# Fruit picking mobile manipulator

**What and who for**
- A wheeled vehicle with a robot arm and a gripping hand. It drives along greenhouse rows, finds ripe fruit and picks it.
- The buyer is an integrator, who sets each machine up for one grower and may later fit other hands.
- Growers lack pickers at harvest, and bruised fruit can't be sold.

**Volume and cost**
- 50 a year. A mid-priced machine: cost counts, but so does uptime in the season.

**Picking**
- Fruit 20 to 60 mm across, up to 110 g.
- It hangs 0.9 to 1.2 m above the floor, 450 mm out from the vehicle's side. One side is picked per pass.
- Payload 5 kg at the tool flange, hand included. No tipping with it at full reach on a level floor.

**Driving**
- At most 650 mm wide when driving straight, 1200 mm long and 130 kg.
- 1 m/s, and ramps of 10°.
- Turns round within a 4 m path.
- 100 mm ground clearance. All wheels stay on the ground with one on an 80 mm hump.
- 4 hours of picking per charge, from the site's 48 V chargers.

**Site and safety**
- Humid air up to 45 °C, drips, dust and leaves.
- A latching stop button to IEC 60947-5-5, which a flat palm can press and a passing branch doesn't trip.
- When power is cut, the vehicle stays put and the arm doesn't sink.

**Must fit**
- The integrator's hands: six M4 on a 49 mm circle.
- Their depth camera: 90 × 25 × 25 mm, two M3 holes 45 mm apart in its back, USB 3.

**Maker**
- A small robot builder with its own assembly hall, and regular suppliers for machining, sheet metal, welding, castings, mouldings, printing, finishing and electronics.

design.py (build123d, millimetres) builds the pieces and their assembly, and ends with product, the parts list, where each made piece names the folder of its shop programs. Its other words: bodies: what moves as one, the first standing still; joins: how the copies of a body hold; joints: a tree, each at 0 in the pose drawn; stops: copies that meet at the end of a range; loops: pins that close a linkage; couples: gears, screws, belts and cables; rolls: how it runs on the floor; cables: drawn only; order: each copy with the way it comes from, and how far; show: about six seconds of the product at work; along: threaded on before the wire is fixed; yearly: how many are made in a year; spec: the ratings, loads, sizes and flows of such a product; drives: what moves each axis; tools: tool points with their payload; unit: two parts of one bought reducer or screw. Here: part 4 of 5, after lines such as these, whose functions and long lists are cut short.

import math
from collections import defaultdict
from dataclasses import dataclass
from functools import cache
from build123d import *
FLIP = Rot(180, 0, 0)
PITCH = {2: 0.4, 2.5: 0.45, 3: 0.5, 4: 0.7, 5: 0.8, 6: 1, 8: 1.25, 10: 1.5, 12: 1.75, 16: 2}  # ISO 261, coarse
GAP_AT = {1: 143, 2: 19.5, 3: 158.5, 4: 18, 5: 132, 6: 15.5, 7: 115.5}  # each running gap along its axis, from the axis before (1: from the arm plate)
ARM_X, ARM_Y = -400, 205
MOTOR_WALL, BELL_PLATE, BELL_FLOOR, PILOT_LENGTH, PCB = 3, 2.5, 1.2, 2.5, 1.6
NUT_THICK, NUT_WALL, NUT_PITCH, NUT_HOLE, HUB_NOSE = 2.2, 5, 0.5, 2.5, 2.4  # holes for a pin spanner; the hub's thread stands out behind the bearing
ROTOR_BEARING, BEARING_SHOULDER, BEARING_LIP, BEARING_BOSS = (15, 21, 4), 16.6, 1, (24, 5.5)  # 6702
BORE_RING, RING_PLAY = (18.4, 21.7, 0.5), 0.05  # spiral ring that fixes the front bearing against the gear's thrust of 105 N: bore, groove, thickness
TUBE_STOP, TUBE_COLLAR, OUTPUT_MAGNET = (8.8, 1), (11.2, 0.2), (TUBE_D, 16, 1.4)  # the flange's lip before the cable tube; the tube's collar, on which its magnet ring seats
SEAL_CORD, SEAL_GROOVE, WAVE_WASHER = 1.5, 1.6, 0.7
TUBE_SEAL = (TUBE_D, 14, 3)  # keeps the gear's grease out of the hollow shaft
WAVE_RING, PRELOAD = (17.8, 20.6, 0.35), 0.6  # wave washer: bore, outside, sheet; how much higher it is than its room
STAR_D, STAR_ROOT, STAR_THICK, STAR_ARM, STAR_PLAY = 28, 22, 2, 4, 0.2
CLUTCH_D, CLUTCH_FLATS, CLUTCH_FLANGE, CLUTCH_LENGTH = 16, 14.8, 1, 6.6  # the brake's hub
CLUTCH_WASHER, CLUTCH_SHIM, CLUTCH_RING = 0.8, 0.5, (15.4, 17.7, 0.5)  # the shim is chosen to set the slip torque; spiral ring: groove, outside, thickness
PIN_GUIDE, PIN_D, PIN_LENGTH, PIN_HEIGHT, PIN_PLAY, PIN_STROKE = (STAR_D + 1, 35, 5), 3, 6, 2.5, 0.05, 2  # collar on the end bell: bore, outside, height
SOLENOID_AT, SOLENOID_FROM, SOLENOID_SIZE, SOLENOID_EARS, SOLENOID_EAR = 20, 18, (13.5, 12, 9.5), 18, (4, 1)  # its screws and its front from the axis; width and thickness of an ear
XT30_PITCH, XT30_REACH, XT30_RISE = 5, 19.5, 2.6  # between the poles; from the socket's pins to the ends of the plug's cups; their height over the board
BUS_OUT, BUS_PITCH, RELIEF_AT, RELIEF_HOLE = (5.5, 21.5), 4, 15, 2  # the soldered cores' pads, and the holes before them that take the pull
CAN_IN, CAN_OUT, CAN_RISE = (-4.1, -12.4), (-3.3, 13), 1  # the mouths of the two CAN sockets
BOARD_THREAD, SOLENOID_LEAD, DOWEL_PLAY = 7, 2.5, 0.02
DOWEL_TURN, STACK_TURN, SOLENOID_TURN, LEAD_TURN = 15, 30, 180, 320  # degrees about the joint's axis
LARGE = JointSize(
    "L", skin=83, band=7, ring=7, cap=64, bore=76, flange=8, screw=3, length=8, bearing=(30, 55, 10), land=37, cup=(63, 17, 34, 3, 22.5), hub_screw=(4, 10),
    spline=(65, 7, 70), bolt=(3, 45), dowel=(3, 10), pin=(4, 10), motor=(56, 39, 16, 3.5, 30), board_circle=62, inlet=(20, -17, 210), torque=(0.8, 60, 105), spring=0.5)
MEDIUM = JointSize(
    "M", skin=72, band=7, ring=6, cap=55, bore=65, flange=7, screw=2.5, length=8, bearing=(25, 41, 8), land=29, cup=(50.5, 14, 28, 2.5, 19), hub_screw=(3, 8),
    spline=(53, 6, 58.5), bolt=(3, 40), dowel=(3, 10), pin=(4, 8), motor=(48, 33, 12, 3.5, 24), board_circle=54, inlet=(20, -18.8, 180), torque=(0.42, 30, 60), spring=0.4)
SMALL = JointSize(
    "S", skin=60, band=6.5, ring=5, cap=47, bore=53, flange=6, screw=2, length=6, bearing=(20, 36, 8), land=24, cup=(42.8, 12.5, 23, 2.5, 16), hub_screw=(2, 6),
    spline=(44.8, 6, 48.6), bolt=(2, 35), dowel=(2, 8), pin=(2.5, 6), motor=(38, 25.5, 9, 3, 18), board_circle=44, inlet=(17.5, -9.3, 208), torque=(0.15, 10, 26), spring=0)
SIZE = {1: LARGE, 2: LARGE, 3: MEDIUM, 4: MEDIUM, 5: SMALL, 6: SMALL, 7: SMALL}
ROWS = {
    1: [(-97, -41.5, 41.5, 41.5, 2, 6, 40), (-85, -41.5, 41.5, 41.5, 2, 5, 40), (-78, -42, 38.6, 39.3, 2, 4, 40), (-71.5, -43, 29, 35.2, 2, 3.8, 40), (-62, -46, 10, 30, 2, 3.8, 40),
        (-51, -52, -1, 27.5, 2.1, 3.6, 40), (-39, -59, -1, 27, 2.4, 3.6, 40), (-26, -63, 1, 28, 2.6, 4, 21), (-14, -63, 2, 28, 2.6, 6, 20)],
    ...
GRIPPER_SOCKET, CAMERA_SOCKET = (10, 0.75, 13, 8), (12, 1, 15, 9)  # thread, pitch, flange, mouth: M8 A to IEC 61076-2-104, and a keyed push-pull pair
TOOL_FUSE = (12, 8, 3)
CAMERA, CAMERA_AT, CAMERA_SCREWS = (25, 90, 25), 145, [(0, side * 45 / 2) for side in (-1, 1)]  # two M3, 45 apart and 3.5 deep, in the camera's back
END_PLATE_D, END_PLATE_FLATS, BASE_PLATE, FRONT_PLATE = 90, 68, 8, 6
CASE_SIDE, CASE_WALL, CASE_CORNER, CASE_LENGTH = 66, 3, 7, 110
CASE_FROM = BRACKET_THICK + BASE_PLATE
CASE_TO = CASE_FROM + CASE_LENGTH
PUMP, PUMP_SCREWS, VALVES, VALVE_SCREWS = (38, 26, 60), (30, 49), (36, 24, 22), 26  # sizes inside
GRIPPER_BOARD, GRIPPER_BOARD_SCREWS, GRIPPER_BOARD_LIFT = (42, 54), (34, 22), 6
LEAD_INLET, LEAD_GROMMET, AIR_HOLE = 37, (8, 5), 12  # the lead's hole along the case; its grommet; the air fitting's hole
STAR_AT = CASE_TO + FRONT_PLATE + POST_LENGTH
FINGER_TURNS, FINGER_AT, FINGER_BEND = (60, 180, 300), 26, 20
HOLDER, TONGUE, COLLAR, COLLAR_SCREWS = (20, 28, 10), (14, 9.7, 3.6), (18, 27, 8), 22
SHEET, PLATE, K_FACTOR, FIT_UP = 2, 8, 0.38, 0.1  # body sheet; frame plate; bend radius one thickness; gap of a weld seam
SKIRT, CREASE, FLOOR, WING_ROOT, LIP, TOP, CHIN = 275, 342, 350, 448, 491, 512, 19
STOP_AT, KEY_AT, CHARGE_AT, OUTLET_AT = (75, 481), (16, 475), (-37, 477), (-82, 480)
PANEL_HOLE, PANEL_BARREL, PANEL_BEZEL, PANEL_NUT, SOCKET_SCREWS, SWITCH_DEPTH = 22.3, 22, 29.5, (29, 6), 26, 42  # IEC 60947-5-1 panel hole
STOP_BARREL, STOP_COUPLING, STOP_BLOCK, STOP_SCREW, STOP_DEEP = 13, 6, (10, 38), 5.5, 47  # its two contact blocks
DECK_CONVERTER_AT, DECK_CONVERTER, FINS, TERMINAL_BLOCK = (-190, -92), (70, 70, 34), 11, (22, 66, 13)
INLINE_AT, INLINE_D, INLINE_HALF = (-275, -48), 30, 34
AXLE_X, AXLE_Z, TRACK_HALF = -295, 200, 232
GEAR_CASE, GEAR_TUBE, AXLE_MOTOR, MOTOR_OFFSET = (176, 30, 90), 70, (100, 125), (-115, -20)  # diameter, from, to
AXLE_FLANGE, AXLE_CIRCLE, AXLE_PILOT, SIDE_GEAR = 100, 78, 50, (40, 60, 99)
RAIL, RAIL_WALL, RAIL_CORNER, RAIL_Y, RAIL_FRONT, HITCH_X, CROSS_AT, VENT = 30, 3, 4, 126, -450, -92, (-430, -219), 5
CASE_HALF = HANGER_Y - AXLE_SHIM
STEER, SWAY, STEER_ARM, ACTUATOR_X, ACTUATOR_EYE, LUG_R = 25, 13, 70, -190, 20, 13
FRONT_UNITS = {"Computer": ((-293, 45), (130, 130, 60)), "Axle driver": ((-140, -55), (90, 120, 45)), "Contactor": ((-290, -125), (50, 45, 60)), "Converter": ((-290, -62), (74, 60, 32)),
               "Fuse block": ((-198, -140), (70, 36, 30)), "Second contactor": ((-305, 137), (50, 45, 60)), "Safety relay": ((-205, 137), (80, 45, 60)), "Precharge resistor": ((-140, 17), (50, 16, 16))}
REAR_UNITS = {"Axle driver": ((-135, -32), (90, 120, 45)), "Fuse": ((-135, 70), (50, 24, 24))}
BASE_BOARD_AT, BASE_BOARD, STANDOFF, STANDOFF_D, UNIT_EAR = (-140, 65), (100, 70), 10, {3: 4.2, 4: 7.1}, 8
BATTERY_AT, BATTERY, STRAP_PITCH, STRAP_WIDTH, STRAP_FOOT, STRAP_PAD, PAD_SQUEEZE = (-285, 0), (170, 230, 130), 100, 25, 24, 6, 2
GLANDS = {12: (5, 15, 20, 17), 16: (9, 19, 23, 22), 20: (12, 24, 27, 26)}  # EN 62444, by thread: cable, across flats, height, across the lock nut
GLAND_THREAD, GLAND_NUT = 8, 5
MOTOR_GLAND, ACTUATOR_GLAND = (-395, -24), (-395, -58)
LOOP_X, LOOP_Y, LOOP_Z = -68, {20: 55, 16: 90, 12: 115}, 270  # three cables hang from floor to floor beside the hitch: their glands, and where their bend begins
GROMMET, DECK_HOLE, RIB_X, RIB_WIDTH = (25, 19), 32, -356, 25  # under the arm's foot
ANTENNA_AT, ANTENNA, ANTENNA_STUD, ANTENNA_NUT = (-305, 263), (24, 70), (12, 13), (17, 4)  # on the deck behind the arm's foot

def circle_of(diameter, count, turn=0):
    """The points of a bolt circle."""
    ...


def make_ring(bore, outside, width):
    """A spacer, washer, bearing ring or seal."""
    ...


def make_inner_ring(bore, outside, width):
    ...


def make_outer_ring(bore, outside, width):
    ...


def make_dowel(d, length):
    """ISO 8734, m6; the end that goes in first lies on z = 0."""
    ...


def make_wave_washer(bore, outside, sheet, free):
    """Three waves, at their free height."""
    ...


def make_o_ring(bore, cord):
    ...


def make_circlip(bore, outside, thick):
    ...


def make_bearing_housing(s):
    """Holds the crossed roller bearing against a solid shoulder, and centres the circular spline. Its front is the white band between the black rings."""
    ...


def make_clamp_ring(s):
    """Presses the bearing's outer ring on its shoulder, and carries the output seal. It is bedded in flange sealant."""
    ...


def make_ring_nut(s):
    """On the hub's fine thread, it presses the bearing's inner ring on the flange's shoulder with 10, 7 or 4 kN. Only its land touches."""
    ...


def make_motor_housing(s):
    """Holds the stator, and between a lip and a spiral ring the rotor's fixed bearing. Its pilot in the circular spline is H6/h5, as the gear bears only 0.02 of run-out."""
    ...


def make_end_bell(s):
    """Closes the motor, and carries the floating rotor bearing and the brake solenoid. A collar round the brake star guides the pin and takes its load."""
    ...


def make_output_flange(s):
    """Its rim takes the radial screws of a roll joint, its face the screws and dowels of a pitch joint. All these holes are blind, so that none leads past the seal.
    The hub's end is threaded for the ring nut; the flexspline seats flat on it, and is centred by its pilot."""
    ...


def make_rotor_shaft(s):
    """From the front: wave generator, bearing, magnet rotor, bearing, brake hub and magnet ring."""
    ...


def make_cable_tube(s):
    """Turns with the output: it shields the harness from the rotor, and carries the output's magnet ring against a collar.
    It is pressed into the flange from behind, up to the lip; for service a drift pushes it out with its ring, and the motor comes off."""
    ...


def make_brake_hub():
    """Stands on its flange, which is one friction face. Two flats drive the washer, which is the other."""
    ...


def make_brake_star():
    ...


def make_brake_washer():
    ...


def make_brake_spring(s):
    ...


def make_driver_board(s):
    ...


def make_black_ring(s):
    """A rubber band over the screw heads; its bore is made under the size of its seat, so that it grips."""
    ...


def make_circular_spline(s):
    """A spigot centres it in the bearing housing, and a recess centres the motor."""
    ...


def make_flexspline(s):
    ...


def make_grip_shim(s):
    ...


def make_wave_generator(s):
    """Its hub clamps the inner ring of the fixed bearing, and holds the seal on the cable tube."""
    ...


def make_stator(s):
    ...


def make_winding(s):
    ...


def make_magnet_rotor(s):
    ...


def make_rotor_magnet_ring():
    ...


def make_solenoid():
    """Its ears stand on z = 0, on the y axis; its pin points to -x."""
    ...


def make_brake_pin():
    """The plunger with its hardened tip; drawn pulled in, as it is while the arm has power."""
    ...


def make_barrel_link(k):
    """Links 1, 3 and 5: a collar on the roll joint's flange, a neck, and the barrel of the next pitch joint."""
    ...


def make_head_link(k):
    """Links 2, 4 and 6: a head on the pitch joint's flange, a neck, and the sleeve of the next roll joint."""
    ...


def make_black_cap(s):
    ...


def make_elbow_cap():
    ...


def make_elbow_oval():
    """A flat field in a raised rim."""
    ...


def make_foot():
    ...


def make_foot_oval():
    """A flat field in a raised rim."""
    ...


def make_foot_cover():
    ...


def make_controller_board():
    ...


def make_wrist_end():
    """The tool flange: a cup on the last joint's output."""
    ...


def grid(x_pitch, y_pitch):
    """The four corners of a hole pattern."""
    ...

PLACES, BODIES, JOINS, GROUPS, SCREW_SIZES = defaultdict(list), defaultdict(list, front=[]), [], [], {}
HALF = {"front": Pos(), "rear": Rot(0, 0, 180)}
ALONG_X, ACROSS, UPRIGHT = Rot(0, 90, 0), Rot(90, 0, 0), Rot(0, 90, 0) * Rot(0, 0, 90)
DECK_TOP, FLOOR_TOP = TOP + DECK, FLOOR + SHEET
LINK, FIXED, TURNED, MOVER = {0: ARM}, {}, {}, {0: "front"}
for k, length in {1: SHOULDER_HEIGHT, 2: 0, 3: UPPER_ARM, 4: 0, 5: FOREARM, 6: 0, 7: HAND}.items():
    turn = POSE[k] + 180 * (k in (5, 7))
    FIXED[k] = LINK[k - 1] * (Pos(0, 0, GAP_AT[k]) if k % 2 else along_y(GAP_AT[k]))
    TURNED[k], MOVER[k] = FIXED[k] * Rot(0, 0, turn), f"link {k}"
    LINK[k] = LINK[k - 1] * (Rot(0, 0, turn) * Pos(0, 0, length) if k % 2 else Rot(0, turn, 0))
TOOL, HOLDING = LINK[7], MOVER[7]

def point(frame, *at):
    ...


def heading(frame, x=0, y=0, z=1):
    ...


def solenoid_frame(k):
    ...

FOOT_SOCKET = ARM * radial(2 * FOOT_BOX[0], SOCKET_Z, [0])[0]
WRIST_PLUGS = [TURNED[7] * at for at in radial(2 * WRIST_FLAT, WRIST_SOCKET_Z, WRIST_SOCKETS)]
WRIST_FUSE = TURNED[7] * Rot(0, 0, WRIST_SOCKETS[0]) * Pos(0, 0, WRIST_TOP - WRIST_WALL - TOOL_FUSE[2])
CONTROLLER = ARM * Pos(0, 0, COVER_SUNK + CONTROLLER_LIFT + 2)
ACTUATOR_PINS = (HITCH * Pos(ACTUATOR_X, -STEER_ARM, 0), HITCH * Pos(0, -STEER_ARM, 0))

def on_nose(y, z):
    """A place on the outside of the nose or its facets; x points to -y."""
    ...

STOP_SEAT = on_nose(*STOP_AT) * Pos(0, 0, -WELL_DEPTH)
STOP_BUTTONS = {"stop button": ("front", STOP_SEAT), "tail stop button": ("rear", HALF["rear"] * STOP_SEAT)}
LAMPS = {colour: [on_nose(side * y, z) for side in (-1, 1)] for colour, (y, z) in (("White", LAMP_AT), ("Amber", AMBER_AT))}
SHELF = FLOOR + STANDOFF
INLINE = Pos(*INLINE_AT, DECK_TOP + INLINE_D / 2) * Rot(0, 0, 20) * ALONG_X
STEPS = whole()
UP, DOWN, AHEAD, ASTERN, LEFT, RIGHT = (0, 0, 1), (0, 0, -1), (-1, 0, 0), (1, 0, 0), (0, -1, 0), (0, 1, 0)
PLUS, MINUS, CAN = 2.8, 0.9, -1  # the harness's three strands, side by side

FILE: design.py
WIRE, WIRES = 1.7, {PLUS: "red plastic", MINUS: "black plastic", CAN: "yellow plastic"}  # 24 V and 0 V are one 16 AWG core each, in thin ETFE; the CAN pair is drawn as one
CAMERA_LINE, CAMERA_LINE_D, CAMERA_LINE_RISE = -2.9, 2, 3.5  # a micro-coaxial USB 3 cable beside them, which passes over the CAN socket
NOTCH_WAY = {PLUS: (-0.2, 2.6), MINUS: (-2.2, 2.6), CAN: (-3.8, 5), CAMERA_LINE: (-5.4, 3.4)}  # where each strand enters a barrel: across, and under the board's face


def via(body, frame, at, way):
    return [body, point(frame, *at), heading(frame, *way)]


def cable(d, *stops, finish="black rubber"):
    return {"d": d, "finish": finish, "through": list(stops)}


def run(body, *stops, frame=None):
    """Points and directions on one body, as they follow each other."""
    return [via(body, frame or HALF[body], at, way) for at, way in zip(stops[::2], stops[1::2])]


def board_back(k):
    return SIZE[k].board - PCB


def board_face(k):
    """The frame of a driver board, on the face that carries its sockets."""
    return FIXED[k] * Pos(0, 0, board_back(k)) * FLIP


def through_joint(k, x):
    """From the hole in the board of joint k through its cable tube and the next link; into a barrel, by the notch of the next board."""
    s, moving = SIZE[k], MOVER[k]
    stops = run(MOVER[k - 1], (x, 0, board_back(k) + 3), UP, (x, 0, board_back(k) + 8), UP, frame=FIXED[k])
    stops += run(moving, (x, 0, -4), UP, (x, 0, s.dish), UP, frame=TURNED[k])
    if k == 7:
        return stops
    if k % 2:
        (z0, *a), (z1, *b), edge, back = ROWS[k][4][:3], ROWS[k][5][:3], SIZE[k + 1].bore / 2, board_back(k + 1)
        stops += run(moving, (x, sum(a) / 2 - 1, z0), (0, -1, 0.9), (x, sum(b) / 2 - 6, z1), (0, -1, 0.8), frame=LINK[k])
        return stops + run(moving, (NOTCH_WAY[x][0], edge + 2, back + NOTCH_WAY[x][1]), (0, -1, -0.7), frame=FIXED[k + 1])
    lane, (z, y0, y1) = GAP_AT[k] + s.face + 3, ROWS[k][3][:3]
    return stops + run(moving, (x, lane, 8), UP, (x, lane, s.bore / 2), UP, (x, (y0 + y1) / 2 + 1, z + 4), (0, -0.15, 1), frame=LINK[k])


def into_plug(k, x):
    """Through a contact of the XT30 pair to its pin, or into the CAN plug; behind a roll joint the strand comes down onto the board."""
    if x == CAN:
        before = [(CAN_IN[0] - 5, CAN_IN[1] - 6.5, 7.5), DOWN] if k % 2 else [(CAN_IN[0] - 0.5, 7 - SIZE[k].bore / 2, CAN_RISE), (0, 1, 0.1)]
        return run(MOVER[k - 1], *before, (*CAN_IN, CAN_RISE), RIGHT, frame=board_face(k))
    *pins, way = SIZE[k].inlet
    pin = board_face(k) * Pos(*pins, XT30_RISE) * Rot(0, 0, way) * Pos(0, (1 if x == PLUS else -1) * XT30_PITCH / 2)
    return run(MOVER[k - 1], *[(XT30_REACH + 6.5, 0, 6.5), DOWN] * (k % 2), (XT30_REACH, 0, 0), AHEAD, (0, 0, 0), AHEAD, frame=pin)


def out_of_board(k, x):
    """Toward the board's hole: from the CAN plug, or from a soldered pad under the board and up through its relief hole."""
    if x == CAN:
        return run(MOVER[k - 1], (*CAN_OUT, CAN_RISE), LEFT, (x, 5, 3), LEFT, frame=board_face(k))
    lane = BUS_OUT[0] + (1 if x == PLUS else -1) * BUS_PITCH / 2
    return run(MOVER[k - 1], (lane, BUS_OUT[1], -PCB), DOWN, (lane, (BUS_OUT[1] + RELIEF_AT) / 2, -PCB - 3), LEFT, (lane, RELIEF_AT, -PCB / 2), UP,
               ((lane + x) / 2, RELIEF_AT / 2, 4.5), (x - lane, -RELIEF_AT, 0), frame=board_face(k))


def harness(k, x):
    """One strand from the board of joint k to the next board, or to the gripper's socket and its fuse."""
    last_stop = via(HOLDING, WRIST_FUSE, (2, 0, 0), UP) if x == PLUS else via(HOLDING, WRIST_PLUGS[0], (1 - x, 0, -11), UP)
    return out_of_board(k, x) + through_joint(k, x) + (into_plug(k + 1, x) if k < 7 else [last_stop])


def camera_line():
    """From the computer to the camera's socket. It parts in the foot and under each black cap, at micro-coaxial plugs 6 wide that pass the tubes."""
    x, stops = CAMERA_LINE, into_foot(-CAMERA_LINE, 20)
    for k, s in SIZE.items():
        across_board = [(CAN_IN[0] - 1.5, 8 - s.bore / 2, 2.8), (0, 1, 0.3), (x, -6.5, CAMERA_LINE_RISE), RIGHT]
        stops += run(MOVER[k - 1], *([(x, 0, CAMERA_LINE_RISE + 3), DOWN] if k % 2 else across_board), frame=board_face(k)) + through_joint(k, x)
    return cable(CAMERA_LINE_D, *stops, *run(HOLDING, (0, 0, -11), UP, frame=WRIST_PLUGS[1]), finish="grey plastic")


def into_foot(x, port):
    """From the computer round the arm's rib, and up through rim, foot cover and controller board."""
    stops = run("front", terminal(FRONT_UNITS, "Computer", -port, 45), UP, (RIB_X, 122 + x, 465), (-1, 0.7, 0.1), (ARM_X + x, ARM_Y, TOP - 8), UP)
    return stops + run("front", (x, 0, PCB + 2), UP, frame=CONTROLLER)


def arm_cables():
    cables = [cable(WIRE, *harness(k, x), finish=colour) for k in SIZE for x, colour in WIRES.items()]
    cables += [camera_line(), cable(3, *into_foot(-1, 35), *run("front", (-1, -9, PCB + 22), LEFT, (-1, -15, PCB + 14), (0, 0.3, -1), (0, -12, PCB + 6), DOWN, frame=CONTROLLER))]
    cables.append(cable(WIRE, via(HOLDING, WRIST_FUSE, (TOOL_FUSE[0] / 2, 0, TOOL_FUSE[2] / 2), ASTERN), via(HOLDING, WRIST_PLUGS[0], (1 - PLUS, 0, -11), UP), finish=WIRES[PLUS]))
    for x, colour in WIRES.items():
        cables += [
            cable(WIRE, via("front", FOOT_SOCKET, (0, 1 - x, -11), DOWN), via("front", CONTROLLER, (20, -x, PCB + 3), DOWN), finish=colour),
            cable(WIRE, via("front", CONTROLLER, (x, 20, PCB + 3), UP), *into_plug(1, x), finish=colour),
        ]
    for k, s in SIZE.items():
        x, y = circle_of(s.lead_circle, 1, LEAD_TURN)[0]
        cables.append(cable(3, *run(MOVER[k - 1], (x, y, s.stack - s.motor[2] - s.motor[3]), DOWN, (x, y, s.board), DOWN, frame=FIXED[k]), finish="blue plastic"))
        if s.brake:
            cables.append(cable(1.2, *run(MOVER[k - 1], (SOLENOID_LEAD, 0, PIN_HEIGHT + SOLENOID_SIZE[2] / 2), UP, (SOLENOID_LEAD, 0, s.spacer), UP, frame=solenoid_frame(k)), finish="red plastic"))
    return cables


def tool_cables():
    body, wall, board, middle = HOLDING, -CASE_SIDE / 2, CASE_FROM + GRIPPER_BOARD_LIFT + PCB + 3, CASE_FROM + CASE_LENGTH / 2
    inlet, spout, fitting = CASE_FROM + LEAD_INLET, CASE_WALL + wall + PUMP[1] + 5, STAR_AT - 1.2 - 12
    cables = [
        cable(3.5, via(body, WRIST_PLUGS[0], (0, 0, 18), UP), *run(
            body, (-54, 30, 2), UP, (-38, 10, 50), UP, (-38, 0, 72), UP, (-66, 0, 110), (-1, 0, 0.2), (-90, 0, 82), DOWN, (-66, 0, 54), (1, 0, -0.5), (wall - 6, 0, inlet), ASTERN,
            (wall + 6, 0, inlet), ASTERN, (-14, 12, 34), DOWN, (-10, 20, board), DOWN, frame=TOOL)),
        cable(3.5, via(body, WRIST_PLUGS[1], (0, 0, 18), UP), *run(
            body, (72, 24, -8), (1, -0.4, 0.2), (105, 14, -4), ASTERN, (CAMERA_AT, 38, -10), RIGHT, (CAMERA_AT, 60, 6), UP, (CAMERA_AT, CAMERA[1] / 2, 21), LEFT, frame=TOOL)),
        *[cable(WIRE, *run(body, (x, -20, board), UP, (2 * x, -16, middle - PUMP[2] / 2), UP, frame=TOOL), finish=colour) for x, colour in ((-1, "red plastic"), (1, "black plastic"))],
        cable(2.5, *run(body, (10, 20, board), UP, (12, 20, middle), UP, (9, 6, CASE_TO - VALVES[2]), UP, frame=TOOL), finish="red plastic"),
    ]
    cables += [cable(4, *run(body, (x, spout, middle + 8), RIGHT, (x, spout + 13, middle + 20), UP, (x, 8, CASE_TO - VALVES[2]), (0, -0.5, 1), frame=TOOL), finish="blue plastic") for x in (-7, 7)]
    for a in FINGER_TURNS:
        cables.append(cable(4, *run(body, (9, 0, CASE_TO + FRONT_PLATE + 8), ASTERN, (FINGER_AT, 0, fitting - 3), UP, (FINGER_AT, 0, fitting + 4), UP, frame=TOOL * Rot(0, 0, a)), finish="#5d9cc4 plastic"))
    return cables


def terminal(units, name, x=0, y=0):
    """A point on top of a unit."""
    (mx, my), size = units[name]
    return mx + x, my + y, SHELF + size[2]


def over(body, start, end, height):
    """Up from one point, and down to another."""
    middle = [(a + b) / 2 for a, b in zip(start[:2], end[:2])]
    return run(body, start, UP, (*middle, height), (end[0] - start[0], end[1] - start[1], 0), end, DOWN)


def across(gland, start, end, height):
    """From the rear tub to the front one. Between the glands 320 of cable hang in a loop, and steering and sway part them by 190 at most.
    The start is a point, or a list of stops that leads into the gland."""
    x, y, inside = LOOP_X, LOOP_Y[gland], FLOOR_TOP + 40
    return cable(
        GLANDS[gland][0], *(start if isinstance(start, list) else over("rear", start, (x, -y, inside), inside + 55)),
        *run("rear", (x, -y, FLOOR - GLANDS[gland][2]), DOWN, (x, -y, LOOP_Z), DOWN), via("knuckle", Pos(), (0, y, LOOP_Z + x), AHEAD),
        *run("front", (x, y, LOOP_Z), UP, (x, y, FLOOR - GLANDS[gland][2]), UP), *over("front", (x, y, inside), end, height))

def carrier_cables():
    def front(name, x=0, y=0):
        return terminal(FRONT_UNITS, name, x, y)

    def board(x, y):
        return BASE_BOARD_AT[0] + x, BASE_BOARD_AT[1] + y, SHELF + PCB + 6

    def arch(d, start, end, height):
        return cable(d, *over("front", start, end, height))

    def behind(d, at, depth, end, height):
        x, y, z = point(at, 0, 0, -depth - 25)
        return cable(d, via("front", at, (0, 0, -depth), DOWN), *run("front", ((x + end[0]) / 2, min((y + end[1]) / 2, RAIL_Y - 25), height), (end[0] - x, end[1] - y, 0), end, DOWN))

    (gx, gy), (ax, ay), high = MOTOR_GLAND, ACTUATOR_GLAND, FLOOR_TOP + BATTERY[2] - 20
    motor_top = (AXLE_X + MOTOR_OFFSET[0] + 6, gy, AXLE_Z - MOTOR_OFFSET[1] + AXLE_MOTOR[0] / 2)
    down = ((gx, gy, FLOOR_TOP + 12), DOWN, (gx, gy, FLOOR - GLANDS[16][2]), DOWN, motor_top, DOWN)
    return [
        cable(12, *run("rear", (BATTERY_AT[0] + BATTERY[0] / 2, 70, high), ASTERN, terminal(REAR_UNITS, "Fuse", -15), DOWN)),
        across(20, terminal(REAR_UNITS, "Fuse", 15), front("Fuse block", 26, 6), 476),
        across(16, terminal(REAR_UNITS, "Axle driver", -10, 10), front("Fuse block", 10, 10), 494),
        across(12, [via("rear", STOP_BUTTONS["tail stop button"][1], (0, 0, -STOP_DEEP), DOWN), *run(
            "rear", (-405, 10, 474), LEFT, (-370, -150, 470), ASTERN, (-170, -150, 465), ASTERN, (LOOP_X, -LOOP_Y[12], FLOOR_TOP + 40), DOWN)], front("Safety relay", 14, 14), 475),
        arch(4, (LOOP_X, LOOP_Y[16], FLOOR + GLAND_THREAD), board(40, 0), 400),
        cable(9, *run("rear", terminal(REAR_UNITS, "Axle driver", -25, -35), UP, (-200, -135, 450), AHEAD, (-350, -135, 450), AHEAD, (gx, -80, 430), (0, 1, -0.6), *down)),
        cable(9, *run("front", front("Axle driver", -30, 20), UP, (-260, -30, 450), AHEAD, (-350, -28, 440), (-1, 0, -0.3), *down)),
        cable(5, *run("front", board(-30, -26), UP, (-290, -10, 440), AHEAD, (-372, -44, 412), (-1, -0.8, -1), (ax, ay, FLOOR_TOP + 12), DOWN, (ax, ay, FLOOR - GLANDS[12][2]), DOWN,
                      (ax + 30, ay, 300), ASTERN, (-235, -48, 300), ASTERN, (-200, -48, 298), ASTERN),
              via("actuator", ACTUATOR_PINS[0], (LUG_R + 17, -18, 20), DOWN)),
        arch(8, front("Fuse block", 14, -10), front("Axle driver", 25, -45), 440),
        arch(6, front("Fuse block", -28, -10), front("Contactor", 14, -14), 445),
        arch(6, front("Contactor", 14, 4), front("Second contactor", 14, -14), 468),
        arch(6, front("Second contactor", 14, 4), front("Fuse block", -28, 10), 500),
        arch(5, front("Fuse block", -16, 10), front("Converter", 25, 0), 440),
        arch(3, front("Fuse block", -22, 0), front("Safety relay", 14, -14), 476),
        arch(3, front("Safety relay", 28, -14), front("Precharge resistor", 20), 434),
        arch(3, front("Precharge resistor", -20), front("Second contactor", 22, -14), 462),
        arch(4, front("Contactor", -4, 16), front("Safety relay", -14, -14), 486),
        arch(4, front("Second contactor", -4, 16), front("Safety relay", -28, 14), 445),
        arch(5, front("Safety relay", 28, 14), board(-28, 26), 446),
        arch(3, front("Safety relay", 0, -14), front("Converter", 10, 20), 460),
        cable(3, *run("front", (*ANTENNA_AT, DECK_TOP - ANTENNA_STUD[1]), DOWN, (ANTENNA_AT[0], ANTENNA_AT[1] - 14, 491), LEFT, (-318, 150, 470), (-0.2, -1, -0.3), front("Computer", -20, 56), DOWN)),
        arch(4, front("Converter", -20, 15), board(-40, -8), 460),
        arch(4, front("Computer", 45, 20), board(-40, 10), 450),
        arch(4, front("Axle driver", 20, 40), board(20, -25), 430),
        behind(5, on_nose(*CHARGE_AT), 30, front("Fuse block", -4, 10), 486),
        behind(7, on_nose(*OUTLET_AT), 30, front("Fuse block", -6, -10), 460),
        behind(3, on_nose(KEY_AT[0] - 4, KEY_AT[1]), SWITCH_DEPTH, front("Converter", -25, -12), 462),
        behind(3, on_nose(KEY_AT[0] + 4, KEY_AT[1]), SWITCH_DEPTH, front("Safety relay", -28, -14), 484),
        behind(5, STOP_SEAT, STOP_DEEP, front("Safety relay", -28, 0), 495),
        *[behind(3, at, 30, board(10 * i, 25), 462 + 8 * i) for i, at in enumerate(LAMPS["White"] + LAMPS["Amber"])],
    ]


def deck_cables():
    """The arm's supply lies in loose loops on the deck."""
    (x, y), deck, top = DECK_CONVERTER_AT, DECK_TOP + 4.2, DECK_TOP + DECK_CONVERTER[2] + TERMINAL_BLOCK[2]
    side = x + DECK_CONVERTER[0] / 2
    return [
        cable(9, via("front", on_nose(*OUTLET_AT), (34, 0, 20), ASTERN), *run(
            "front", (-538, -175, 495), (0, -1, 0.6), (-505, -245, 556), (1, -0.2, 0.8), (-400, -218, 588), (1, 0.4, 0.25), (-270, -168, 614), (1, 0.3, 0), (-160, -145, 566), (1, 0.3, -1),
            (-110, -118, 532), (0.2, 1, -0.2), (side, y, 530), AHEAD)),
        cable(8, via("front", FOOT_SOCKET, (0, 0, 40), UP), *run(
            "front", (-240, 197, 550), (1, -0.2, -0.1), (-170, 172, 528), (1, -1, -0.3), (-140, 110, deck), LEFT, (-178, 20, 524), (-1, -1, 0.1)), via("front", INLINE, (0, 0, INLINE_HALF), DOWN)),
        cable(8, via("front", INLINE, (0, 0, -INLINE_HALF), DOWN), *run(
            "front", (-336, -90, 522), LEFT, (-300, -122, 536), (1, 0, 0.5), (-250, -125, 575), (1, 0.2, 0.6), (x - 10, y - 23, top), DOWN)),
        cable(8, *run(
            "front", (x + 20, y - 23, top), UP, (-205, -60, 607), (-0.4, 1, 0), (-238, 20, 584), (-0.1, 1, -0.5), (-262, 105, 530), (-0.6, 1, -0.3), (-322, 122, deck), (-1, -0.5, 0),
            (-343, 55, deck), LEFT, (-345, -60, deck), LEFT, (-338, -150, deck), (0.5, -1, 0), (-280, -150, deck), (1, 0.4, 0), (x - 15, y - DECK_CONVERTER[1] / 2, deck + 3), RIGHT)),
        *[cable(3, *run("front", (side, y + 14 + i, 535), ASTERN, (side + 22, y + 12 + i, 560), UP, (side - 10, y + 12 + i, 580), AHEAD, (x - 20, y + 12 + 2 * i, top), DOWN), finish=colour) for i, colour in ((0, "red plastic"), (7, "black plastic"))],
    ]


def made(material, finish, **more):
    return {"material": material, "finish": finish, **more}


def unit(what, material, finish, grams, **more):
    return {"bought": what, "material": material, "finish": finish, "grams": grams, **more}


def thread(male, d, z0, z1, pitch=None, at=(0, 0)):
    return {"male": male, "d": d, "pitch": pitch or PITCH[d], "from": [*at, z0], "to": [*at, z1]}


def nut_thread(s, male):
    return thread(male, s.bearing[0], s.hub_end if male else s.ring_back - NUT_THICK, s.ring_back, NUT_PITCH)


def joint(name, kind, fixed, moving, frame, **more):
    return {"name": name, "type": kind, "on": fixed, "moves": moving, "at": point(frame), "axis": heading(frame), **more}


ALUMINIUM, HARD_ALUMINIUM, SHEET_ALUMINIUM, CASTING, STEEL = "aluminium 6061-T6", "aluminium 7075-T6", "aluminium 5052-H32", "aluminium A356", "mild steel S235"
WHITE, BLACK, GREY, DARK, BOARD = "#eeefea paint", "black paint", "#a9abb0 paint", "#2c372c paint", "green plastic"
PIECES = {
    "Foot": made(CASTING, WHITE),
    "Link 1": made(CASTING, WHITE),
    "Link 2": made(CASTING, WHITE),
    "Link 3": made(CASTING, WHITE),
    "Link 4": made(CASTING, WHITE),
    "Link 5": made(CASTING, WHITE),
    "Link 6": made(CASTING, WHITE),
    "Wrist end": made(ALUMINIUM, WHITE),
    "Foot oval": made("resin", WHITE),
    "Elbow oval": made("resin", WHITE),
    "Elbow cap": made(ALUMINIUM, WHITE),
    "Foot cover": made(SHEET_ALUMINIUM, "aluminium"),
    "Controller board": made("FR4", BOARD),
    "Bearing housing L": made(ALUMINIUM, WHITE),
    "Clamp ring L": made(HARD_ALUMINIUM, "aluminium"),
    "Ring nut L": made("steel C45", "blackened steel", threads=[nut_thread(LARGE, False)]),
    "Motor housing L": made(ALUMINIUM, "aluminium"),
    "End bell L": made(ALUMINIUM, "aluminium"),
    "Cable tube L": made(ALUMINIUM, "aluminium"),
    "Output flange L": made(HARD_ALUMINIUM, "aluminium", threads=[nut_thread(LARGE, True)]),
    "Rotor shaft L": made("steel C45", "steel"),
    "Driver board L": made("FR4", BOARD),
    "Black ring L": made("rubber EPDM", "black rubber"),
    "Black cap L": made("acetal (POM)", "black plastic"),
    "Output bearing L inner ring": unit("crossed roller bearing 30 x 55 x 10", "bearing steel", "steel", 49),
    "Output bearing L outer ring": unit("crossed roller bearing 30 x 55 x 10", "bearing steel", "steel", 71),
    "Circular spline L": unit("strain wave reducer component set, short cup, size 25, 100:1, slim rim", "steel", "steel", 84),
    "Flexspline L": unit("strain wave reducer component set, short cup, size 25, 100:1, slim rim", "steel", "steel", 35),
    "Wave generator L": unit("strain wave reducer component set, short cup, size 25, 100:1, slim rim", "steel", "steel", 95),
    "Grip shim L": unit("diamond-coated friction shim 29.8 x 14.7 x 0.1, 8 holes", "spring steel", "nickel", 0.3),
    "Stator L": unit("frameless brushless motor 56 x 16, 24 V, 3000 rpm, 0.8 N m at 13 A, 1.4 N m at 23 A", "electrical steel", "dark grey paint", 135),
    "Winding L": unit("frameless brushless motor 56 x 16, 24 V, 3000 rpm, 0.8 N m at 13 A, 1.4 N m at 23 A", "copper", "copper", 45),
    "Magnet rotor L": unit("frameless brushless motor 56 x 16, 24 V, 3000 rpm, 0.8 N m at 13 A, 1.4 N m at 23 A", "steel", "nickel", 42),
    "Output seal L": {"bought": "ORING 47x1.5"},
    "Bearing housing M": made(ALUMINIUM, WHITE),
    "Clamp ring M": made(HARD_ALUMINIUM, "aluminium"),
    "Ring nut M": made("steel C45", "blackened steel", threads=[nut_thread(MEDIUM, False)]),
    "Motor housing M": made(ALUMINIUM, "aluminium"),
    "End bell M": made(ALUMINIUM, "aluminium"),
    "Cable tube M": made(ALUMINIUM, "aluminium"),
    "Output flange M": made(HARD_ALUMINIUM, "aluminium", threads=[nut_thread(MEDIUM, True)]),
    "Rotor shaft M": made("steel C45", "steel"),
    "Driver board M": made("FR4", BOARD),
    "Black ring M": made("rubber EPDM", "black rubber"),
    "Black cap M": made("acetal (POM)", "black plastic"),
    "Output bearing M inner ring": unit("crossed roller bearing 25 x 41 x 8", "bearing steel", "steel", 20),
    "Output bearing M outer ring": unit("crossed roller bearing 25 x 41 x 8", "bearing steel", "steel", 30),
    "Circular spline M": unit("strain wave reducer component set, short cup, size 20, 100:1, slim rim", "steel", "steel", 69),
    "Flexspline M": unit("strain wave reducer component set, short cup, size 20, 100:1, slim rim", "steel", "steel", 22),
    "Wave generator M": unit("strain wave reducer component set, short cup, size 20, 100:1, slim rim", "steel", "steel", 52),
    "Grip shim M": unit("diamond-coated friction shim 24.8 x 13.2 x 0.1, 8 holes", "spring steel", "nickel", 0.2),
    "Stator M": unit("frameless brushless motor 48 x 12, 24 V, 3750 rpm, 0.42 N m at 8.5 A, 0.85 N m at 17 A", "electrical steel", "dark grey paint", 72),
    "Winding M": unit("frameless brushless motor 48 x 12, 24 V, 3750 rpm, 0.42 N m at 8.5 A, 0.85 N m at 17 A", "copper", "copper", 28),
    "Magnet rotor M": unit("frameless brushless motor 48 x 12, 24 V, 3750 rpm, 0.42 N m at 8.5 A, 0.85 N m at 17 A", "steel", "nickel", 30),
    "Output seal M": {"bought": "ORING 33x1.5"},
    "Bearing housing S": made(ALUMINIUM, WHITE),
    "Clamp ring S": made(HARD_ALUMINIUM, "aluminium"),
    "Ring nut S": made("steel C45", "blackened steel", threads=[nut_thread(SMALL, False)]),
    "Motor housing S": made(ALUMINIUM, "aluminium"),
    "End bell S": made(ALUMINIUM, "aluminium"),
    "Cable tube S": made(ALUMINIUM, "aluminium"),
    "Output flange S": made(HARD_ALUMINIUM, "aluminium", threads=[nut_thread(SMALL, True)]),
    "Rotor shaft S": made("steel C45", "steel"),
    "Driver board S": made("FR4", BOARD),
    "Black ring S": made("rubber EPDM", "black rubber"),
    "Black cap S": made("acetal (POM)", "black plastic"),
    "Output bearing S inner ring": unit("crossed roller bearing 20 x 36 x 8", "bearing steel", "steel", 16),
    "Output bearing S outer ring": unit("crossed roller bearing 20 x 36 x 8", "bearing steel", "steel", 24),
    "Circular spline S": unit("strain wave reducer component set, short cup, size 17, 100:1, slim rim", "steel", "steel", 40),
    "Flexspline S": unit("strain wave reducer component set, short cup, size 17, 100:1, slim rim", "steel", "steel", 15),
    "Wave generator S": unit("strain wave reducer component set, short cup, size 17, 100:1, slim rim", "steel", "steel", 34),
    "Grip shim S": unit("diamond-coated friction shim 19.8 x 12.2 x 0.1, 8 holes", "spring steel", "nickel", 0.1),
    "Stator S": unit("frameless brushless motor 38 x 9, 24 V, 3750 rpm, 0.15 N m at 3 A, 0.38 N m at 7.6 A", "electrical steel", "dark grey paint", 34),
    "Winding S": unit("frameless brushless motor 38 x 9, 24 V, 3750 rpm, 0.15 N m at 3 A, 0.38 N m at 7.6 A", "copper", "copper", 14),
    "Magnet rotor S": unit("frameless brushless motor 38 x 9, 24 V, 3750 rpm, 0.15 N m at 3 A, 0.38 N m at 7.6 A", "steel", "nickel", 16),
    "Output seal S": {"bought": "ORING 28x1.5"},
    "Rotor bearing inner ring": unit("ball bearing 6702-2RS, 15 x 21 x 4", "bearing steel", "steel", 1.5),
    "Rotor bearing outer ring": unit("ball bearing 6702-2RS, 15 x 21 x 4", "bearing steel", "steel", 2),
    "Wave washer": unit("wave spring washer for bearing 6702, 20.6 x 17.8 x 0.35, 25 N", "spring steel", "steel", 0.2, flexible=True),
    "Bearing retaining ring": unit("single-turn spiral retaining ring for a 21 bore, 0.5 thick", "spring steel", "steel", 0.4, flexible=True),
    "Tube seal": unit("radial lip seal, 10 shaft, 14 bore, 3 wide, NBR", "rubber NBR", "black rubber", 0.5),
    "Dowel 2x8": unit("hardened dowel pin 2 m6 x 8, steel, ISO 8734", "hardened steel, 60 HRC", "steel", 0.2),
    "Dowel 2.5x6": unit("hardened dowel pin 2.5 m6 x 6, steel, ISO 8734", "hardened steel, 60 HRC", "steel", 0.2),
    "Dowel 3x10": unit("hardened dowel pin 3 m6 x 10, steel, ISO 8734", "hardened steel, 60 HRC", "steel", 0.6),
    "Dowel 4x8": unit("hardened dowel pin 4 m6 x 8, steel, ISO 8734", "hardened steel, 60 HRC", "steel", 0.8),
    "Dowel 4x10": unit("hardened dowel pin 4 m6 x 10, steel, ISO 8734", "hardened steel, 60 HRC", "steel", 1),
    "Dowel 4x16": unit("hardened dowel pin 4 m6 x 16, steel, ISO 8734", "hardened steel, 60 HRC", "steel", 1.6),
    "Brake hub": made("phosphor bronze", "bronze"),
    "Brake star": made("spring steel", "steel"),
    "Brake washer": made("phosphor bronze", "bronze"),
    "Brake spring L": unit("wave spring washer 16 x 22 x 0.5, 150 N", "spring steel", "steel", 0.7, flexible=True),
    "Brake spring M": unit("wave spring washer 16 x 22 x 0.4, 80 N", "spring steel", "steel", 0.55, flexible=True),
    "Brake shim": unit("shim ring 16 x 22 x 0.5, steel, DIN 988", "steel", "steel", 0.7),
    "Brake retaining ring": unit("single-turn spiral retaining ring for a 16 shaft, 0.5 thick", "spring steel", "steel", 0.25, flexible=True),
    "Brake solenoid": unit("pull solenoid 14 x 12 x 10, 24 V, 24 W for 50 ms, holding 1 W, stroke 2, 1.2 N, with return spring and hardened pin", "steel", "zinc steel", 9),
    "Brake pin": unit("pull solenoid 14 x 12 x 10, 24 V, 24 W for 50 ms, holding 1 W, stroke 2, 1.2 N, with return spring and hardened pin", "steel", "steel", 1),
    "Rotor magnet ring": unit("encoder magnet ring 26 mm, NdFeB N35SH with two poles across, on an aluminium hub", "NdFeB", "dark grey plastic", 7),
    "Output magnet ring": unit("encoder magnet ring 16 x 10 x 1.4, NdFeB N35SH with two poles across", "NdFeB", "dark grey plastic", 1),
    "Board spacer 10": unit("round spacer M2 x 10, plain", "aluminium", "aluminium", 0.2),
    "Board spacer 6": unit("round spacer M2 x 6, plain", "aluminium", "aluminium", 0.2),
    "Spacer M3x8": unit("aluminium round spacer M3 x 8, plain, outside 6", "aluminium", "aluminium", 0.4),
    "Spacer M3x6": unit("aluminium round spacer M3 x 6, plain, outside 6", "aluminium", "aluminium", 0.4),
    "Foot grommet": unit("cable grommet, 18 hole, 14 bore", "rubber", "black rubber", 1),
    "Foot socket": unit("circular connector M12 T, 4 pins, panel, 60 V, 16 A", "brass, nickel plated", "nickel", 14, threads=[thread(True, 16, -9, 0, 1.5), thread(False, 12, -4, 3, 1)]),
    "Foot plug": unit("circular cable plug M12 T, 4 pins, 60 V, 16 A", "brass, nickel plated", "nickel", 25, threads=[thread(True, 12, -3.5, 3, 1)]),
    "Wrist socket": unit("circular connector M8 A, 4 pins, panel, 30 V, 3 A", "brass, nickel plated", "nickel", 6, threads=[thread(True, GRIPPER_SOCKET[0], -9, 0, GRIPPER_SOCKET[1]), thread(False, 8, -4, 3, 1)]),
    "Wrist plug": unit("circular cable plug M8 A, 4 pins, 30 V, 3 A", "pa66", "black plastic", 5, threads=[thread(True, 8, -3.5, 3, 1)]),
    "Camera socket": unit("keyed push-pull connector pair for USB 3, 12 pins, shielded, IP68", "brass, nickel plated", "nickel", 8, threads=[thread(True, CAMERA_SOCKET[0], -9, 0, CAMERA_SOCKET[1])]),
    "Camera plug": unit("keyed push-pull connector pair for USB 3, 12 pins, shielded, IP68", "brass, nickel plated", "black plastic", 9),
    "Tool fuse": unit("resettable fuse 30 V, holds 1.1 A, trips at 2.2 A, with leads", "epoxy", "yellow plastic", 0.5),
    "Camera bracket": made(SHEET_ALUMINIUM, DARK),
    "Camera plate": made(ALUMINIUM, "aluminium"),
    "Base plate": made(ALUMINIUM, "aluminium"),
    "Front plate": made(ALUMINIUM, "aluminium"),
    "Gripper case": made("aluminium 6063-T6", "aluminium"),
    "Pillar": made(ALUMINIUM, "aluminium"),
    "Post": made(ALUMINIUM, "aluminium"),
    "Star plate": made(SHEET_ALUMINIUM, DARK),
    "Finger holder": made(ALUMINIUM, BLACK),
    "Finger collar": made(ALUMINIUM, "aluminium"),
    "Finger": made("silicone", "#24479a rubber"),
    "Gripper board": made("FR4", BOARD),
    "Camera": unit("stereo depth camera 90 x 25 x 25, USB, 5 V 2 W", "aluminium", "#e4e6e8 paint", 66, threads=[thread(False, 3, 0, 3.5, at=at) for at in CAMERA_SCREWS]),
    "Camera glass": unit("stereo depth camera 90 x 25 x 25, USB, 5 V 2 W", "glass", "black plastic", 6),
    "Air pump": unit("diaphragm air pump 24 V 5 W, 1 bar and vacuum", "pa66", "black plastic", 95, threads=[{"male": False, "d": 3, "pitch": PITCH[3], "from": [x, 0, z], "to": [x, 6, z]} for x, z in grid(*PUMP_SCREWS)]),
    "Valve block": unit("two 3/2 solenoid valves 24 V 1 W on a manifold", "aluminium", "aluminium", 48, threads=[thread(False, 5, -7, 0), *[thread(False, 3, -8, 0, at=(0, y * VALVE_SCREWS / 2)) for y in (-1, 1)]]),
    "Branch fitting": unit("push-in pneumatic triple branch M5, 4 mm tube, 10 bar", "brass, nickel plated", "nickel", 12, threads=[thread(True, 5, -5, 0)]),
    "Air fitting": unit("push-in pneumatic fitting M5, long thread, 4 mm tube, 10 bar", "brass, nickel plated", "#5d9cc4 plastic", 5, threads=[thread(True, 5, -8, 0)]),
    "Wide washer M5": unit("washer ISO 7093 M5", "steel", "zinc steel", 1.5),
    "Lead grommet": unit("cable grommet, 8 hole, 5 bore", "rubber", "black rubber", 0.5),
    "Right side": made(STEEL, WHITE),
    "Left side": made(STEEL, WHITE),
    "Nose": made(STEEL, WHITE),
    "Tail": made(STEEL, WHITE),
    "Bulkhead": made(STEEL, WHITE),
    "Stop well": made(STEEL, WHITE),
    "Arm rib": made(STEEL, WHITE),
    "Front floor": made(STEEL, WHITE),
    "Front rim": made(STEEL, WHITE),
    "Front deck": made(SHEET_ALUMINIUM, GREY),
    "Front lid": made(SHEET_ALUMINIUM, "#e3e5ea paint"),
    "Front gasket": made("foam", "black rubber"),
    "Front hitch plate": made(STEEL, BLACK),
    "Rear floor": made(STEEL, WHITE),
    "Rear rim": made(STEEL, WHITE),
    "Rear deck": made(SHEET_ALUMINIUM, GREY),
    "Rear lid": made(SHEET_ALUMINIUM, "#e3e5ea paint"),
    "Rear gasket": made("foam", "black rubber"),
    "Rear hitch plate": made(STEEL, BLACK),
    "Arm plate": made(ALUMINIUM, GREY),
    "Tail plate": made(ALUMINIUM, "#d5d8da paint"),
    "Buffer strip": made("rubber EPDM", "black rubber"),
    "Battery strap": made(STEEL, "zinc steel"),
    "Battery stop": made(STEEL, WHITE),
    "Strap pad": made("foam", "black rubber"),
    "Rail": made(STEEL, BLACK),
    "Rail sleeve": made(STEEL, BLACK),
    "Gusset": made(STEEL, BLACK),
    "Cross member": made(STEEL, BLACK),
    "Actuator post": made(STEEL, BLACK),
    "Hitch ear": made(STEEL, BLACK),
    "Post lug": made(STEEL, BLACK),
    "Steering lug": made(STEEL, BLACK),
    "Sway stop": made(STEEL, BLACK),
    "Axle hanger": made(STEEL, BLACK),
    "Axle shim": made("stainless steel 304", "steel"),
    "Knuckle": made("structural steel S355", BLACK),
    "Roll housing": made("structural steel S355", BLACK),
    "Kingpin": made("steel C45", "steel"),
    "Half shaft": made("steel C45", "steel"),
    "Axle housing": made(ALUMINIUM, BLACK),
    "Hub": made("steel C45", "blackened steel"),
    "Base board": made("FR4", BOARD),
    "Kingpin bush": unit("flanged plain bush 20 x 23 x 21.5, steel-backed PTFE", "steel", "bronze", 20),
    "Roll bush": unit("flanged plain bush 30 x 34 x 26, steel-backed PTFE", "steel", "bronze", 48),
    "Kingpin circlip": unit("shaft circlip DIN 471 20 x 1.2", "spring steel", "blackened steel", 1.3, flexible=True),
    "Bearing circlip": unit("bore circlip DIN 472 47 x 1.75", "spring steel", "blackened steel", 7, flexible=True),
    "Wide washer M12": unit("washer ISO 7093 M12", "steel", "zinc steel", 22),
    "Steering actuator": unit("electric linear actuator 24 V 2.5 A, 1500 N, 12 mm/s, stroke 70, self-locking, with potentiometer", "aluminium", "black paint", 850),
    "Actuator rod": unit("electric linear actuator 24 V 2.5 A, 1500 N, 12 mm/s, stroke 70, self-locking, with potentiometer", "aluminium", "aluminium", 100),
    "Axle gear unit": unit("differential axle gearbox 50:1 with brushless motor 48 V 350 W, Hall encoder and spring brake", "aluminium", "black paint", 5800, threads=[thread(False, 8, side * (CASE_HALF - 13), side * CASE_HALF, at=at) for side in (-1, 1) for at in circle_of(AXLE_CIRCLE, 4, 45)]),
    "Side gear": unit("differential axle gearbox 50:1 with brushless motor 48 V 350 W, Hall encoder and spring brake", "steel", "steel", 280),
    "Axle bearing inner ring": {"bought": "BEARING 6204"},
    "Axle bearing outer ring": {"bought": "BEARING 6204"},
    "Axle seal": unit("radial lip seal, 30 shaft, 47 bore, 7 wide, NBR", "rubber NBR", "black rubber", 11),
    "Key": unit("parallel key DIN6885 A 6 x 6 x 25, steel C45", "steel C45", "steel", 7),
    "Tyre": unit("pneumatic wheel 4.00-8, block tread, two-part steel rim, 400 x 100, 230 kg", "rubber", "#3a3936 rubber", 2600),
    "Wheel rim": unit("pneumatic wheel 4.00-8, block tread, two-part steel rim, 400 x 100, 230 kg", "steel", "#c5303f paint", 1900),
    "Valve": unit("tyre valve with its cap", "brass", "brass", 10),
    "Nut M8": {"bought": "ISO4032 M8"},
    "Lock nut M6": {"bought": "ISO7040 M6"},
    "Stud M6x16": {"bought": "STUD M6x16"},
    "Standoff M4x10": {"bought": "STANDOFF M4x10"},
    "Washer M16": {"bought": "ISO7089 M16"},
    "Lock nut M16": {"bought": "ISO7040 M16"},
    "Lock nut M8": {"bought": "ISO7040 M8"},
    "Clinch nut M4": {"bought": "CLINCH M4"},
    "Clinch nut M6": {"bought": "CLINCH M6"},
    "Standoff M3x10": {"bought": "STANDOFF M3x10"},
    "Grommet": unit("cable grommet, 25 hole, 19 bore", "rubber", "black rubber", 3),
    **{f"Gland M{d}": unit(f"cable gland M{d} x 1.5, nylon, IP68", "pa6", "black plastic", grams, threads=[thread(True, d, -GLAND_THREAD, 0, 1.5)]) for d, grams in zip(GLANDS, (3.5, 6.4, 10))},
    **{f"Gland nut M{d}": unit(f"cable gland M{d} x 1.5, nylon, IP68", "pa6", "black plastic", grams, threads=[thread(False, d, 0, GLAND_NUT, 1.5)]) for d, grams in zip(GLANDS, (0.8, 1.3, 1.6))},
    "White lamp": unit("panel lamp 16 mm, LED, 24 V DC 1 W, white", "pc", "white plastic", 14, threads=[thread(True, 16, -16, 0, 1)]),
    "Amber lamp": unit("panel lamp 16 mm, LED, 24 V DC 1 W, amber", "pc", "#e0a545 plastic", 15, threads=[thread(True, 16, -16, 0, 1)]),
    "Lamp nut": unit("panel nut M16 x 1", "brass, nickel plated", "nickel", 3, threads=[thread(False, 16, 0, 3, 1)]),
    "Stop button": unit("emergency stop button 22 mm, 30 mm head, twist release, 2 NC", "pa6", "black plastic", 14, threads=[thread(True, PANEL_BARREL, -STOP_BARREL, 0, 1.5)]),
    "Stop button nut": unit("emergency stop button 22 mm, 30 mm head, twist release, 2 NC", "pa6", "grey plastic", 4, threads=[thread(False, PANEL_BARREL, -SHEET - PANEL_NUT[1], -SHEET, 1.5)]),
    "Mushroom": unit("emergency stop button 22 mm, 30 mm head, twist release, 2 NC", "pa6", "#b3222b plastic", 9),
    "Stop contacts": unit("emergency stop button 22 mm, 30 mm head, twist release, 2 NC", "pa6", "grey plastic", 28),
    "Key switch": unit("key operated switch for a 22.3 hole, off, on and sprung start, 10 A", "pa6", "black plastic", 24, threads=[thread(True, PANEL_BARREL, -12, 0, 1.5)]),
    "Key switch nut": unit("key operated switch for a 22.3 hole, off, on and sprung start, 10 A", "pa6", "grey plastic", 4, threads=[thread(False, PANEL_BARREL, 0, PANEL_NUT[1], 1.5)]),
    "Key bezel": unit("key operated switch for a 22.3 hole, off, on and sprung start, 10 A", "zinc alloy", "chrome", 5),
    "Key lock": unit("key operated switch for a 22.3 hole, off, on and sprung start, 10 A", "zinc alloy", "chrome", 24),
    "Key ring": unit("split key ring 20 mm", "spring steel", "nickel", 0.8),
    "Charging socket": unit("flange socket 22 mm, 3 pins, 60 V 10 A", "pa66", "black plastic", 22, threads=[thread(False, 3, -SHEET - 5, -SHEET, at=at) for at in grid(SOCKET_SCREWS, SOCKET_SCREWS)]),
    "Outlet": unit("power connector pair 22 mm, latching, 60 V 20 A", "pa66", "black plastic", 22, threads=[thread(False, 3, -SHEET - 5, -SHEET, at=at) for at in grid(SOCKET_SCREWS, SOCKET_SCREWS)]),
    "Outlet plug": unit("power connector pair 22 mm, latching, 60 V 20 A", "pa66", "black plastic", 35),
    "Inline socket": unit("in-line connector pair, 2 pins, 60 V 20 A", "pa66", "#a22c3c plastic", 25),
    "Inline plug": unit("in-line connector pair, 2 pins, 60 V 20 A", "pa66", "black plastic", 25),
    "Deck converter": unit("two-way DC converter 48 V to 24 V, 20 A, finned case", "aluminium", "aluminium", 330),
    "Terminal block": unit("junction block, 5 screw terminals, 60 V 30 A", "pa66", "#dcb622 plastic", 28),
    "Computer": unit("fanless vision computer 24 V 30 W, with USB 3, RS-485, CAN and a radio with an antenna socket", "aluminium", "dark grey paint", 1100),
    "Axle driver": unit("brushless motor driver 48 V, 20 A peak, CAN with a terminator jumper, with brake output", "aluminium", "black paint", 550),
    "Contactor": unit("DC contactor 48 V 80 A with a mirror contact, coil 24 V 4 W", "pa66", "black plastic", 300),
    "Second contactor": unit("DC contactor 48 V 80 A with a mirror contact, coil 24 V 4 W", "pa66", "black plastic", 300),
    "Safety relay": unit("two-channel safety relay 24 V 2 W, monitored reset, feedback loop, three safe contacts of 6 A", "pa66", "yellow plastic", 190),
    "Precharge resistor": unit("wire-wound resistor 10 ohm 50 W in an aluminium case, with thermal fuse", "aluminium", "aluminium", 32),
    "Antenna": unit("stub antenna 2.4 and 5 GHz on an M12 stud, IP67, with coaxial lead", "abs", "black plastic", 45, threads=[thread(True, ANTENNA_STUD[0], -ANTENNA_STUD[1], 0, 1)]),
    "Antenna nut": unit("panel nut M12 x 1", "brass, nickel plated", "nickel", 4, threads=[thread(False, ANTENNA_STUD[0], 0, ANTENNA_NUT[1], 1)]),
    "Converter": unit("DC converter 48 V to 24 V, 10 A, with key input", "aluminium", "aluminium", 270),
    "Fuse block": unit("fuse holder, five ways on two feeds, with a 0 V bar and 58 V blade fuses of 7.5, 10, 15, 20 and 20 A", "pa66", "black plastic", 90),
    "Fuse": unit("fuse holder with a 40 A 58 V fuse", "pa66", "black plastic", 45),
    "Battery": unit("lithium iron phosphate battery 48 V 20 Ah, 50 A, 100 A peak, with protection and thermistor", "abs", "#22324f plastic", 8600),
    **{name: {"bought": size, "finish": "zinc steel"} for name, size in SCREW_SIZES.items()},
}
AXES = {1: "base", 2: "shoulder", 3: "arm roll", 4: "elbow", 5: "forearm roll", 6: "wrist", 7: "flange"}
FINGER_ROOT = Pos(0, 0, HOLDER[2] + COLLAR[2]) * ACROSS


if __name__ == "__main__":
    assembly = Compound(children=[
        *[at * make_foot() for at in PLACES["Foot"]],  # Foot
        *[at * make_barrel_link(1) for at in PLACES["Link 1"]],  # Link 1
        *[at * make_head_link(2) for at in PLACES["Link 2"]],  # Link 2
        *[at * make_barrel_link(3) for at in PLACES["Link 3"]],  # Link 3
        *[at * make_head_link(4) for at in PLACES["Link 4"]],  # Link 4
        *[at * make_barrel_link(5) for at in PLACES["Link 5"]],  # Link 5
        *[at * make_head_link(6) for at in PLACES["Link 6"]],  # Link 6
        *[at * make_wrist_end() for at in PLACES["Wrist end"]],  # Wrist end
        *[at * make_foot_oval() for at in PLACES["Foot oval"]],  # Foot oval
        *[at * make_elbow_oval() for at in PLACES["Elbow oval"]],  # Elbow oval
        *[at * make_elbow_cap() for at in PLACES["Elbow cap"]],  # Elbow cap
        *[at * make_foot_cover() for at in PLACES["Foot cover"]],  # Foot cover
        *[at * make_controller_board() for at in PLACES["Controller board"]],  # Controller board
        *[at * make_bearing_housing(LARGE) for at in PLACES["Bearing housing L"]],  # Bearing housing L
        *[at * make_clamp_ring(LARGE) for at in PLACES["Clamp ring L"]],  # Clamp ring L
        *[at * make_ring_nut(LARGE) for at in PLACES["Ring nut L"]],  # Ring nut L
        *[at * make_motor_housing(LARGE) for at in PLACES["Motor housing L"]],  # Motor housing L
        *[at * make_end_bell(LARGE) for at in PLACES["End bell L"]],  # End bell L
        *[at * make_cable_tube(LARGE) for at in PLACES["Cable tube L"]],  # Cable tube L
        *[at * make_output_flange(LARGE) for at in PLACES["Output flange L"]],  # Output flange L
        *[at * make_rotor_shaft(LARGE) for at in PLACES["Rotor shaft L"]],  # Rotor shaft L
        *[at * make_driver_board(LARGE) for at in PLACES["Driver board L"]],  # Driver board L
        *[at * make_black_ring(LARGE) for at in PLACES["Black ring L"]],  # Black ring L
        *[at * make_black_cap(LARGE) for at in PLACES["Black cap L"]],  # Black cap L
        *[at * make_inner_ring(*LARGE.bearing) for at in PLACES["Output bearing L inner ring"]],  # Output bearing L inner ring
        *[at * make_outer_ring(*LARGE.bearing) for at in PLACES["Output bearing L outer ring"]],  # Output bearing L outer ring
        *[at * make_circular_spline(LARGE) for at in PLACES["Circular spline L"]],  # Circular spline L
        *[at * make_flexspline(LARGE) for at in PLACES["Flexspline L"]],  # Flexspline L
        *[at * make_wave_generator(LARGE) for at in PLACES["Wave generator L"]],  # Wave generator L
        *[at * make_grip_shim(LARGE) for at in PLACES["Grip shim L"]],  # Grip shim L
        *[at * make_stator(LARGE) for at in PLACES["Stator L"]],  # Stator L
        *[at * make_winding(LARGE) for at in PLACES["Winding L"]],  # Winding L
        *[at * make_magnet_rotor(LARGE) for at in PLACES["Magnet rotor L"]],  # Magnet rotor L
        *[at * make_o_ring(LARGE.seal, SEAL_CORD) for at in PLACES["Output seal L"]],  # Output seal L
        *[at * make_bearing_housing(MEDIUM) for at in PLACES["Bearing housing M"]],  # Bearing housing M
        *[at * make_clamp_ring(MEDIUM) for at in PLACES["Clamp ring M"]],  # Clamp ring M
        *[at * make_ring_nut(MEDIUM) for at in PLACES["Ring nut M"]],  # Ring nut M
        *[at * make_motor_housing(MEDIUM) for at in PLACES["Motor housing M"]],  # Motor housing M
        *[at * make_end_bell(MEDIUM) for at in PLACES["End bell M"]],  # End bell M
        *[at * make_cable_tube(MEDIUM) for at in PLACES["Cable tube M"]],  # Cable tube M
        *[at * make_output_flange(MEDIUM) for at in PLACES["Output flange M"]],  # Output flange M
        *[at * make_rotor_shaft(MEDIUM) for at in PLACES["Rotor shaft M"]],  # Rotor shaft M
        *[at * make_driver_board(MEDIUM) for at in PLACES["Driver board M"]],  # Driver board M
        *[at * make_black_ring(MEDIUM) for at in PLACES["Black ring M"]],  # Black ring M
        *[at * make_black_cap(MEDIUM) for at in PLACES["Black cap M"]],  # Black cap M
        *[at * make_inner_ring(*MEDIUM.bearing) for at in PLACES["Output bearing M inner ring"]],  # Output bearing M inner ring
        *[at * make_outer_ring(*MEDIUM.bearing) for at in PLACES["Output bearing M outer ring"]],  # Output bearing M outer ring
        *[at * make_circular_spline(MEDIUM) for at in PLACES["Circular spline M"]],  # Circular spline M
        *[at * make_flexspline(MEDIUM) for at in PLACES["Flexspline M"]],  # Flexspline M
        *[at * make_wave_generator(MEDIUM) for at in PLACES["Wave generator M"]],  # Wave generator M
        *[at * make_grip_shim(MEDIUM) for at in PLACES["Grip shim M"]],  # Grip shim M

        *[at * make_stator(MEDIUM) for at in PLACES["Stator M"]],  # Stator M
        *[at * make_winding(MEDIUM) for at in PLACES["Winding M"]],  # Winding M
        *[at * make_magnet_rotor(MEDIUM) for at in PLACES["Magnet rotor M"]],  # Magnet rotor M
        *[at * make_o_ring(MEDIUM.seal, SEAL_CORD) for at in PLACES["Output seal M"]],  # Output seal M
        *[at * make_bearing_housing(SMALL) for at in PLACES["Bearing housing S"]],  # Bearing housing S
        *[at * make_clamp_ring(SMALL) for at in PLACES["Clamp ring S"]],  # Clamp ring S
        *[at * make_ring_nut(SMALL) for at in PLACES["Ring nut S"]],  # Ring nut S
        *[at * make_motor_housing(SMALL) for at in PLACES["Motor housing S"]],  # Motor housing S
        *[at * make_end_bell(SMALL) for at in PLACES["End bell S"]],  # End bell S
        *[at * make_cable_tube(SMALL) for at in PLACES["Cable tube S"]],  # Cable tube S
        *[at * make_output_flange(SMALL) for at in PLACES["Output flange S"]],  # Output flange S
        *[at * make_rotor_shaft(SMALL) for at in PLACES["Rotor shaft S"]],  # Rotor shaft S
        *[at * make_driver_board(SMALL) for at in PLACES["Driver board S"]],  # Driver board S
        *[at * make_black_ring(SMALL) for at in PLACES["Black ring S"]],  # Black ring S
        *[at * make_black_cap(SMALL) for at in PLACES["Black cap S"]],  # Black cap S
        *[at * make_inner_ring(*SMALL.bearing) for at in PLACES["Output bearing S inner ring"]],  # Output bearing S inner ring
        *[at * make_outer_ring(*SMALL.bearing) for at in PLACES["Output bearing S outer ring"]],  # Output bearing S outer ring
        *[at * make_circular_spline(SMALL) for at in PLACES["Circular spline S"]],  # Circular spline S
        *[at * make_flexspline(SMALL) for at in PLACES["Flexspline S"]],  # Flexspline S
        *[at * make_wave_generator(SMALL) for at in PLACES["Wave generator S"]],  # Wave generator S
        *[at * make_grip_shim(SMALL) for at in PLACES["Grip shim S"]],  # Grip shim S
        *[at * make_stator(SMALL) for at in PLACES["Stator S"]],  # Stator S
        *[at * make_winding(SMALL) for at in PLACES["Winding S"]],  # Winding S
        *[at * make_magnet_rotor(SMALL) for at in PLACES["Magnet rotor S"]],  # Magnet rotor S
        *[at * make_o_ring(SMALL.seal, SEAL_CORD) for at in PLACES["Output seal S"]],  # Output seal S
        *[at * make_inner_ring(*ROTOR_BEARING) for at in PLACES["Rotor bearing inner ring"]],  # Rotor bearing inner ring
        *[at * make_outer_ring(*ROTOR_BEARING) for at in PLACES["Rotor bearing outer ring"]],  # Rotor bearing outer ring
        *[at * make_wave_washer(*WAVE_RING, WAVE_WASHER + PRELOAD) for at in PLACES["Wave washer"]],  # Wave washer
        *[at * make_circlip(*BORE_RING) for at in PLACES["Bearing retaining ring"]],  # Bearing retaining ring
        *[at * make_ring(*TUBE_SEAL) for at in PLACES["Tube seal"]],  # Tube seal
        *[at * make_dowel(2, 8) for at in PLACES["Dowel 2x8"]],  # Dowel 2x8
        *[at * make_dowel(2.5, 6) for at in PLACES["Dowel 2.5x6"]],  # Dowel 2.5x6
        *[at * make_dowel(3, 10) for at in PLACES["Dowel 3x10"]],  # Dowel 3x10
        *[at * make_dowel(4, 8) for at in PLACES["Dowel 4x8"]],  # Dowel 4x8
        *[at * make_dowel(4, 10) for at in PLACES["Dowel 4x10"]],  # Dowel 4x10
        *[at * make_dowel(4, 16) for at in PLACES["Dowel 4x16"]],  # Dowel 4x16
        *[at * make_brake_hub() for at in PLACES["Brake hub"]],  # Brake hub
        *[at * make_brake_star() for at in PLACES["Brake star"]],  # Brake star
        *[at * make_brake_washer() for at in PLACES["Brake washer"]],  # Brake washer
        *[at * make_brake_spring(LARGE) for at in PLACES["Brake spring L"]],  # Brake spring L
        *[at * make_brake_spring(MEDIUM) for at in PLACES["Brake spring M"]],  # Brake spring M
        *[at * make_ring(CLUTCH_D + 0.1, STAR_ROOT, CLUTCH_SHIM) for at in PLACES["Brake shim"]],  # Brake shim
        *[at * make_circlip(*CLUTCH_RING) for at in PLACES["Brake retaining ring"]],  # Brake retaining ring
        *[at * make_solenoid() for at in PLACES["Brake solenoid"]],  # Brake solenoid
        *[at * make_brake_pin() for at in PLACES["Brake pin"]],  # Brake pin
        *[at * make_rotor_magnet_ring() for at in PLACES["Rotor magnet ring"]],  # Rotor magnet ring
        *[at * make_ring(*OUTPUT_MAGNET) for at in PLACES["Output magnet ring"]],  # Output magnet ring
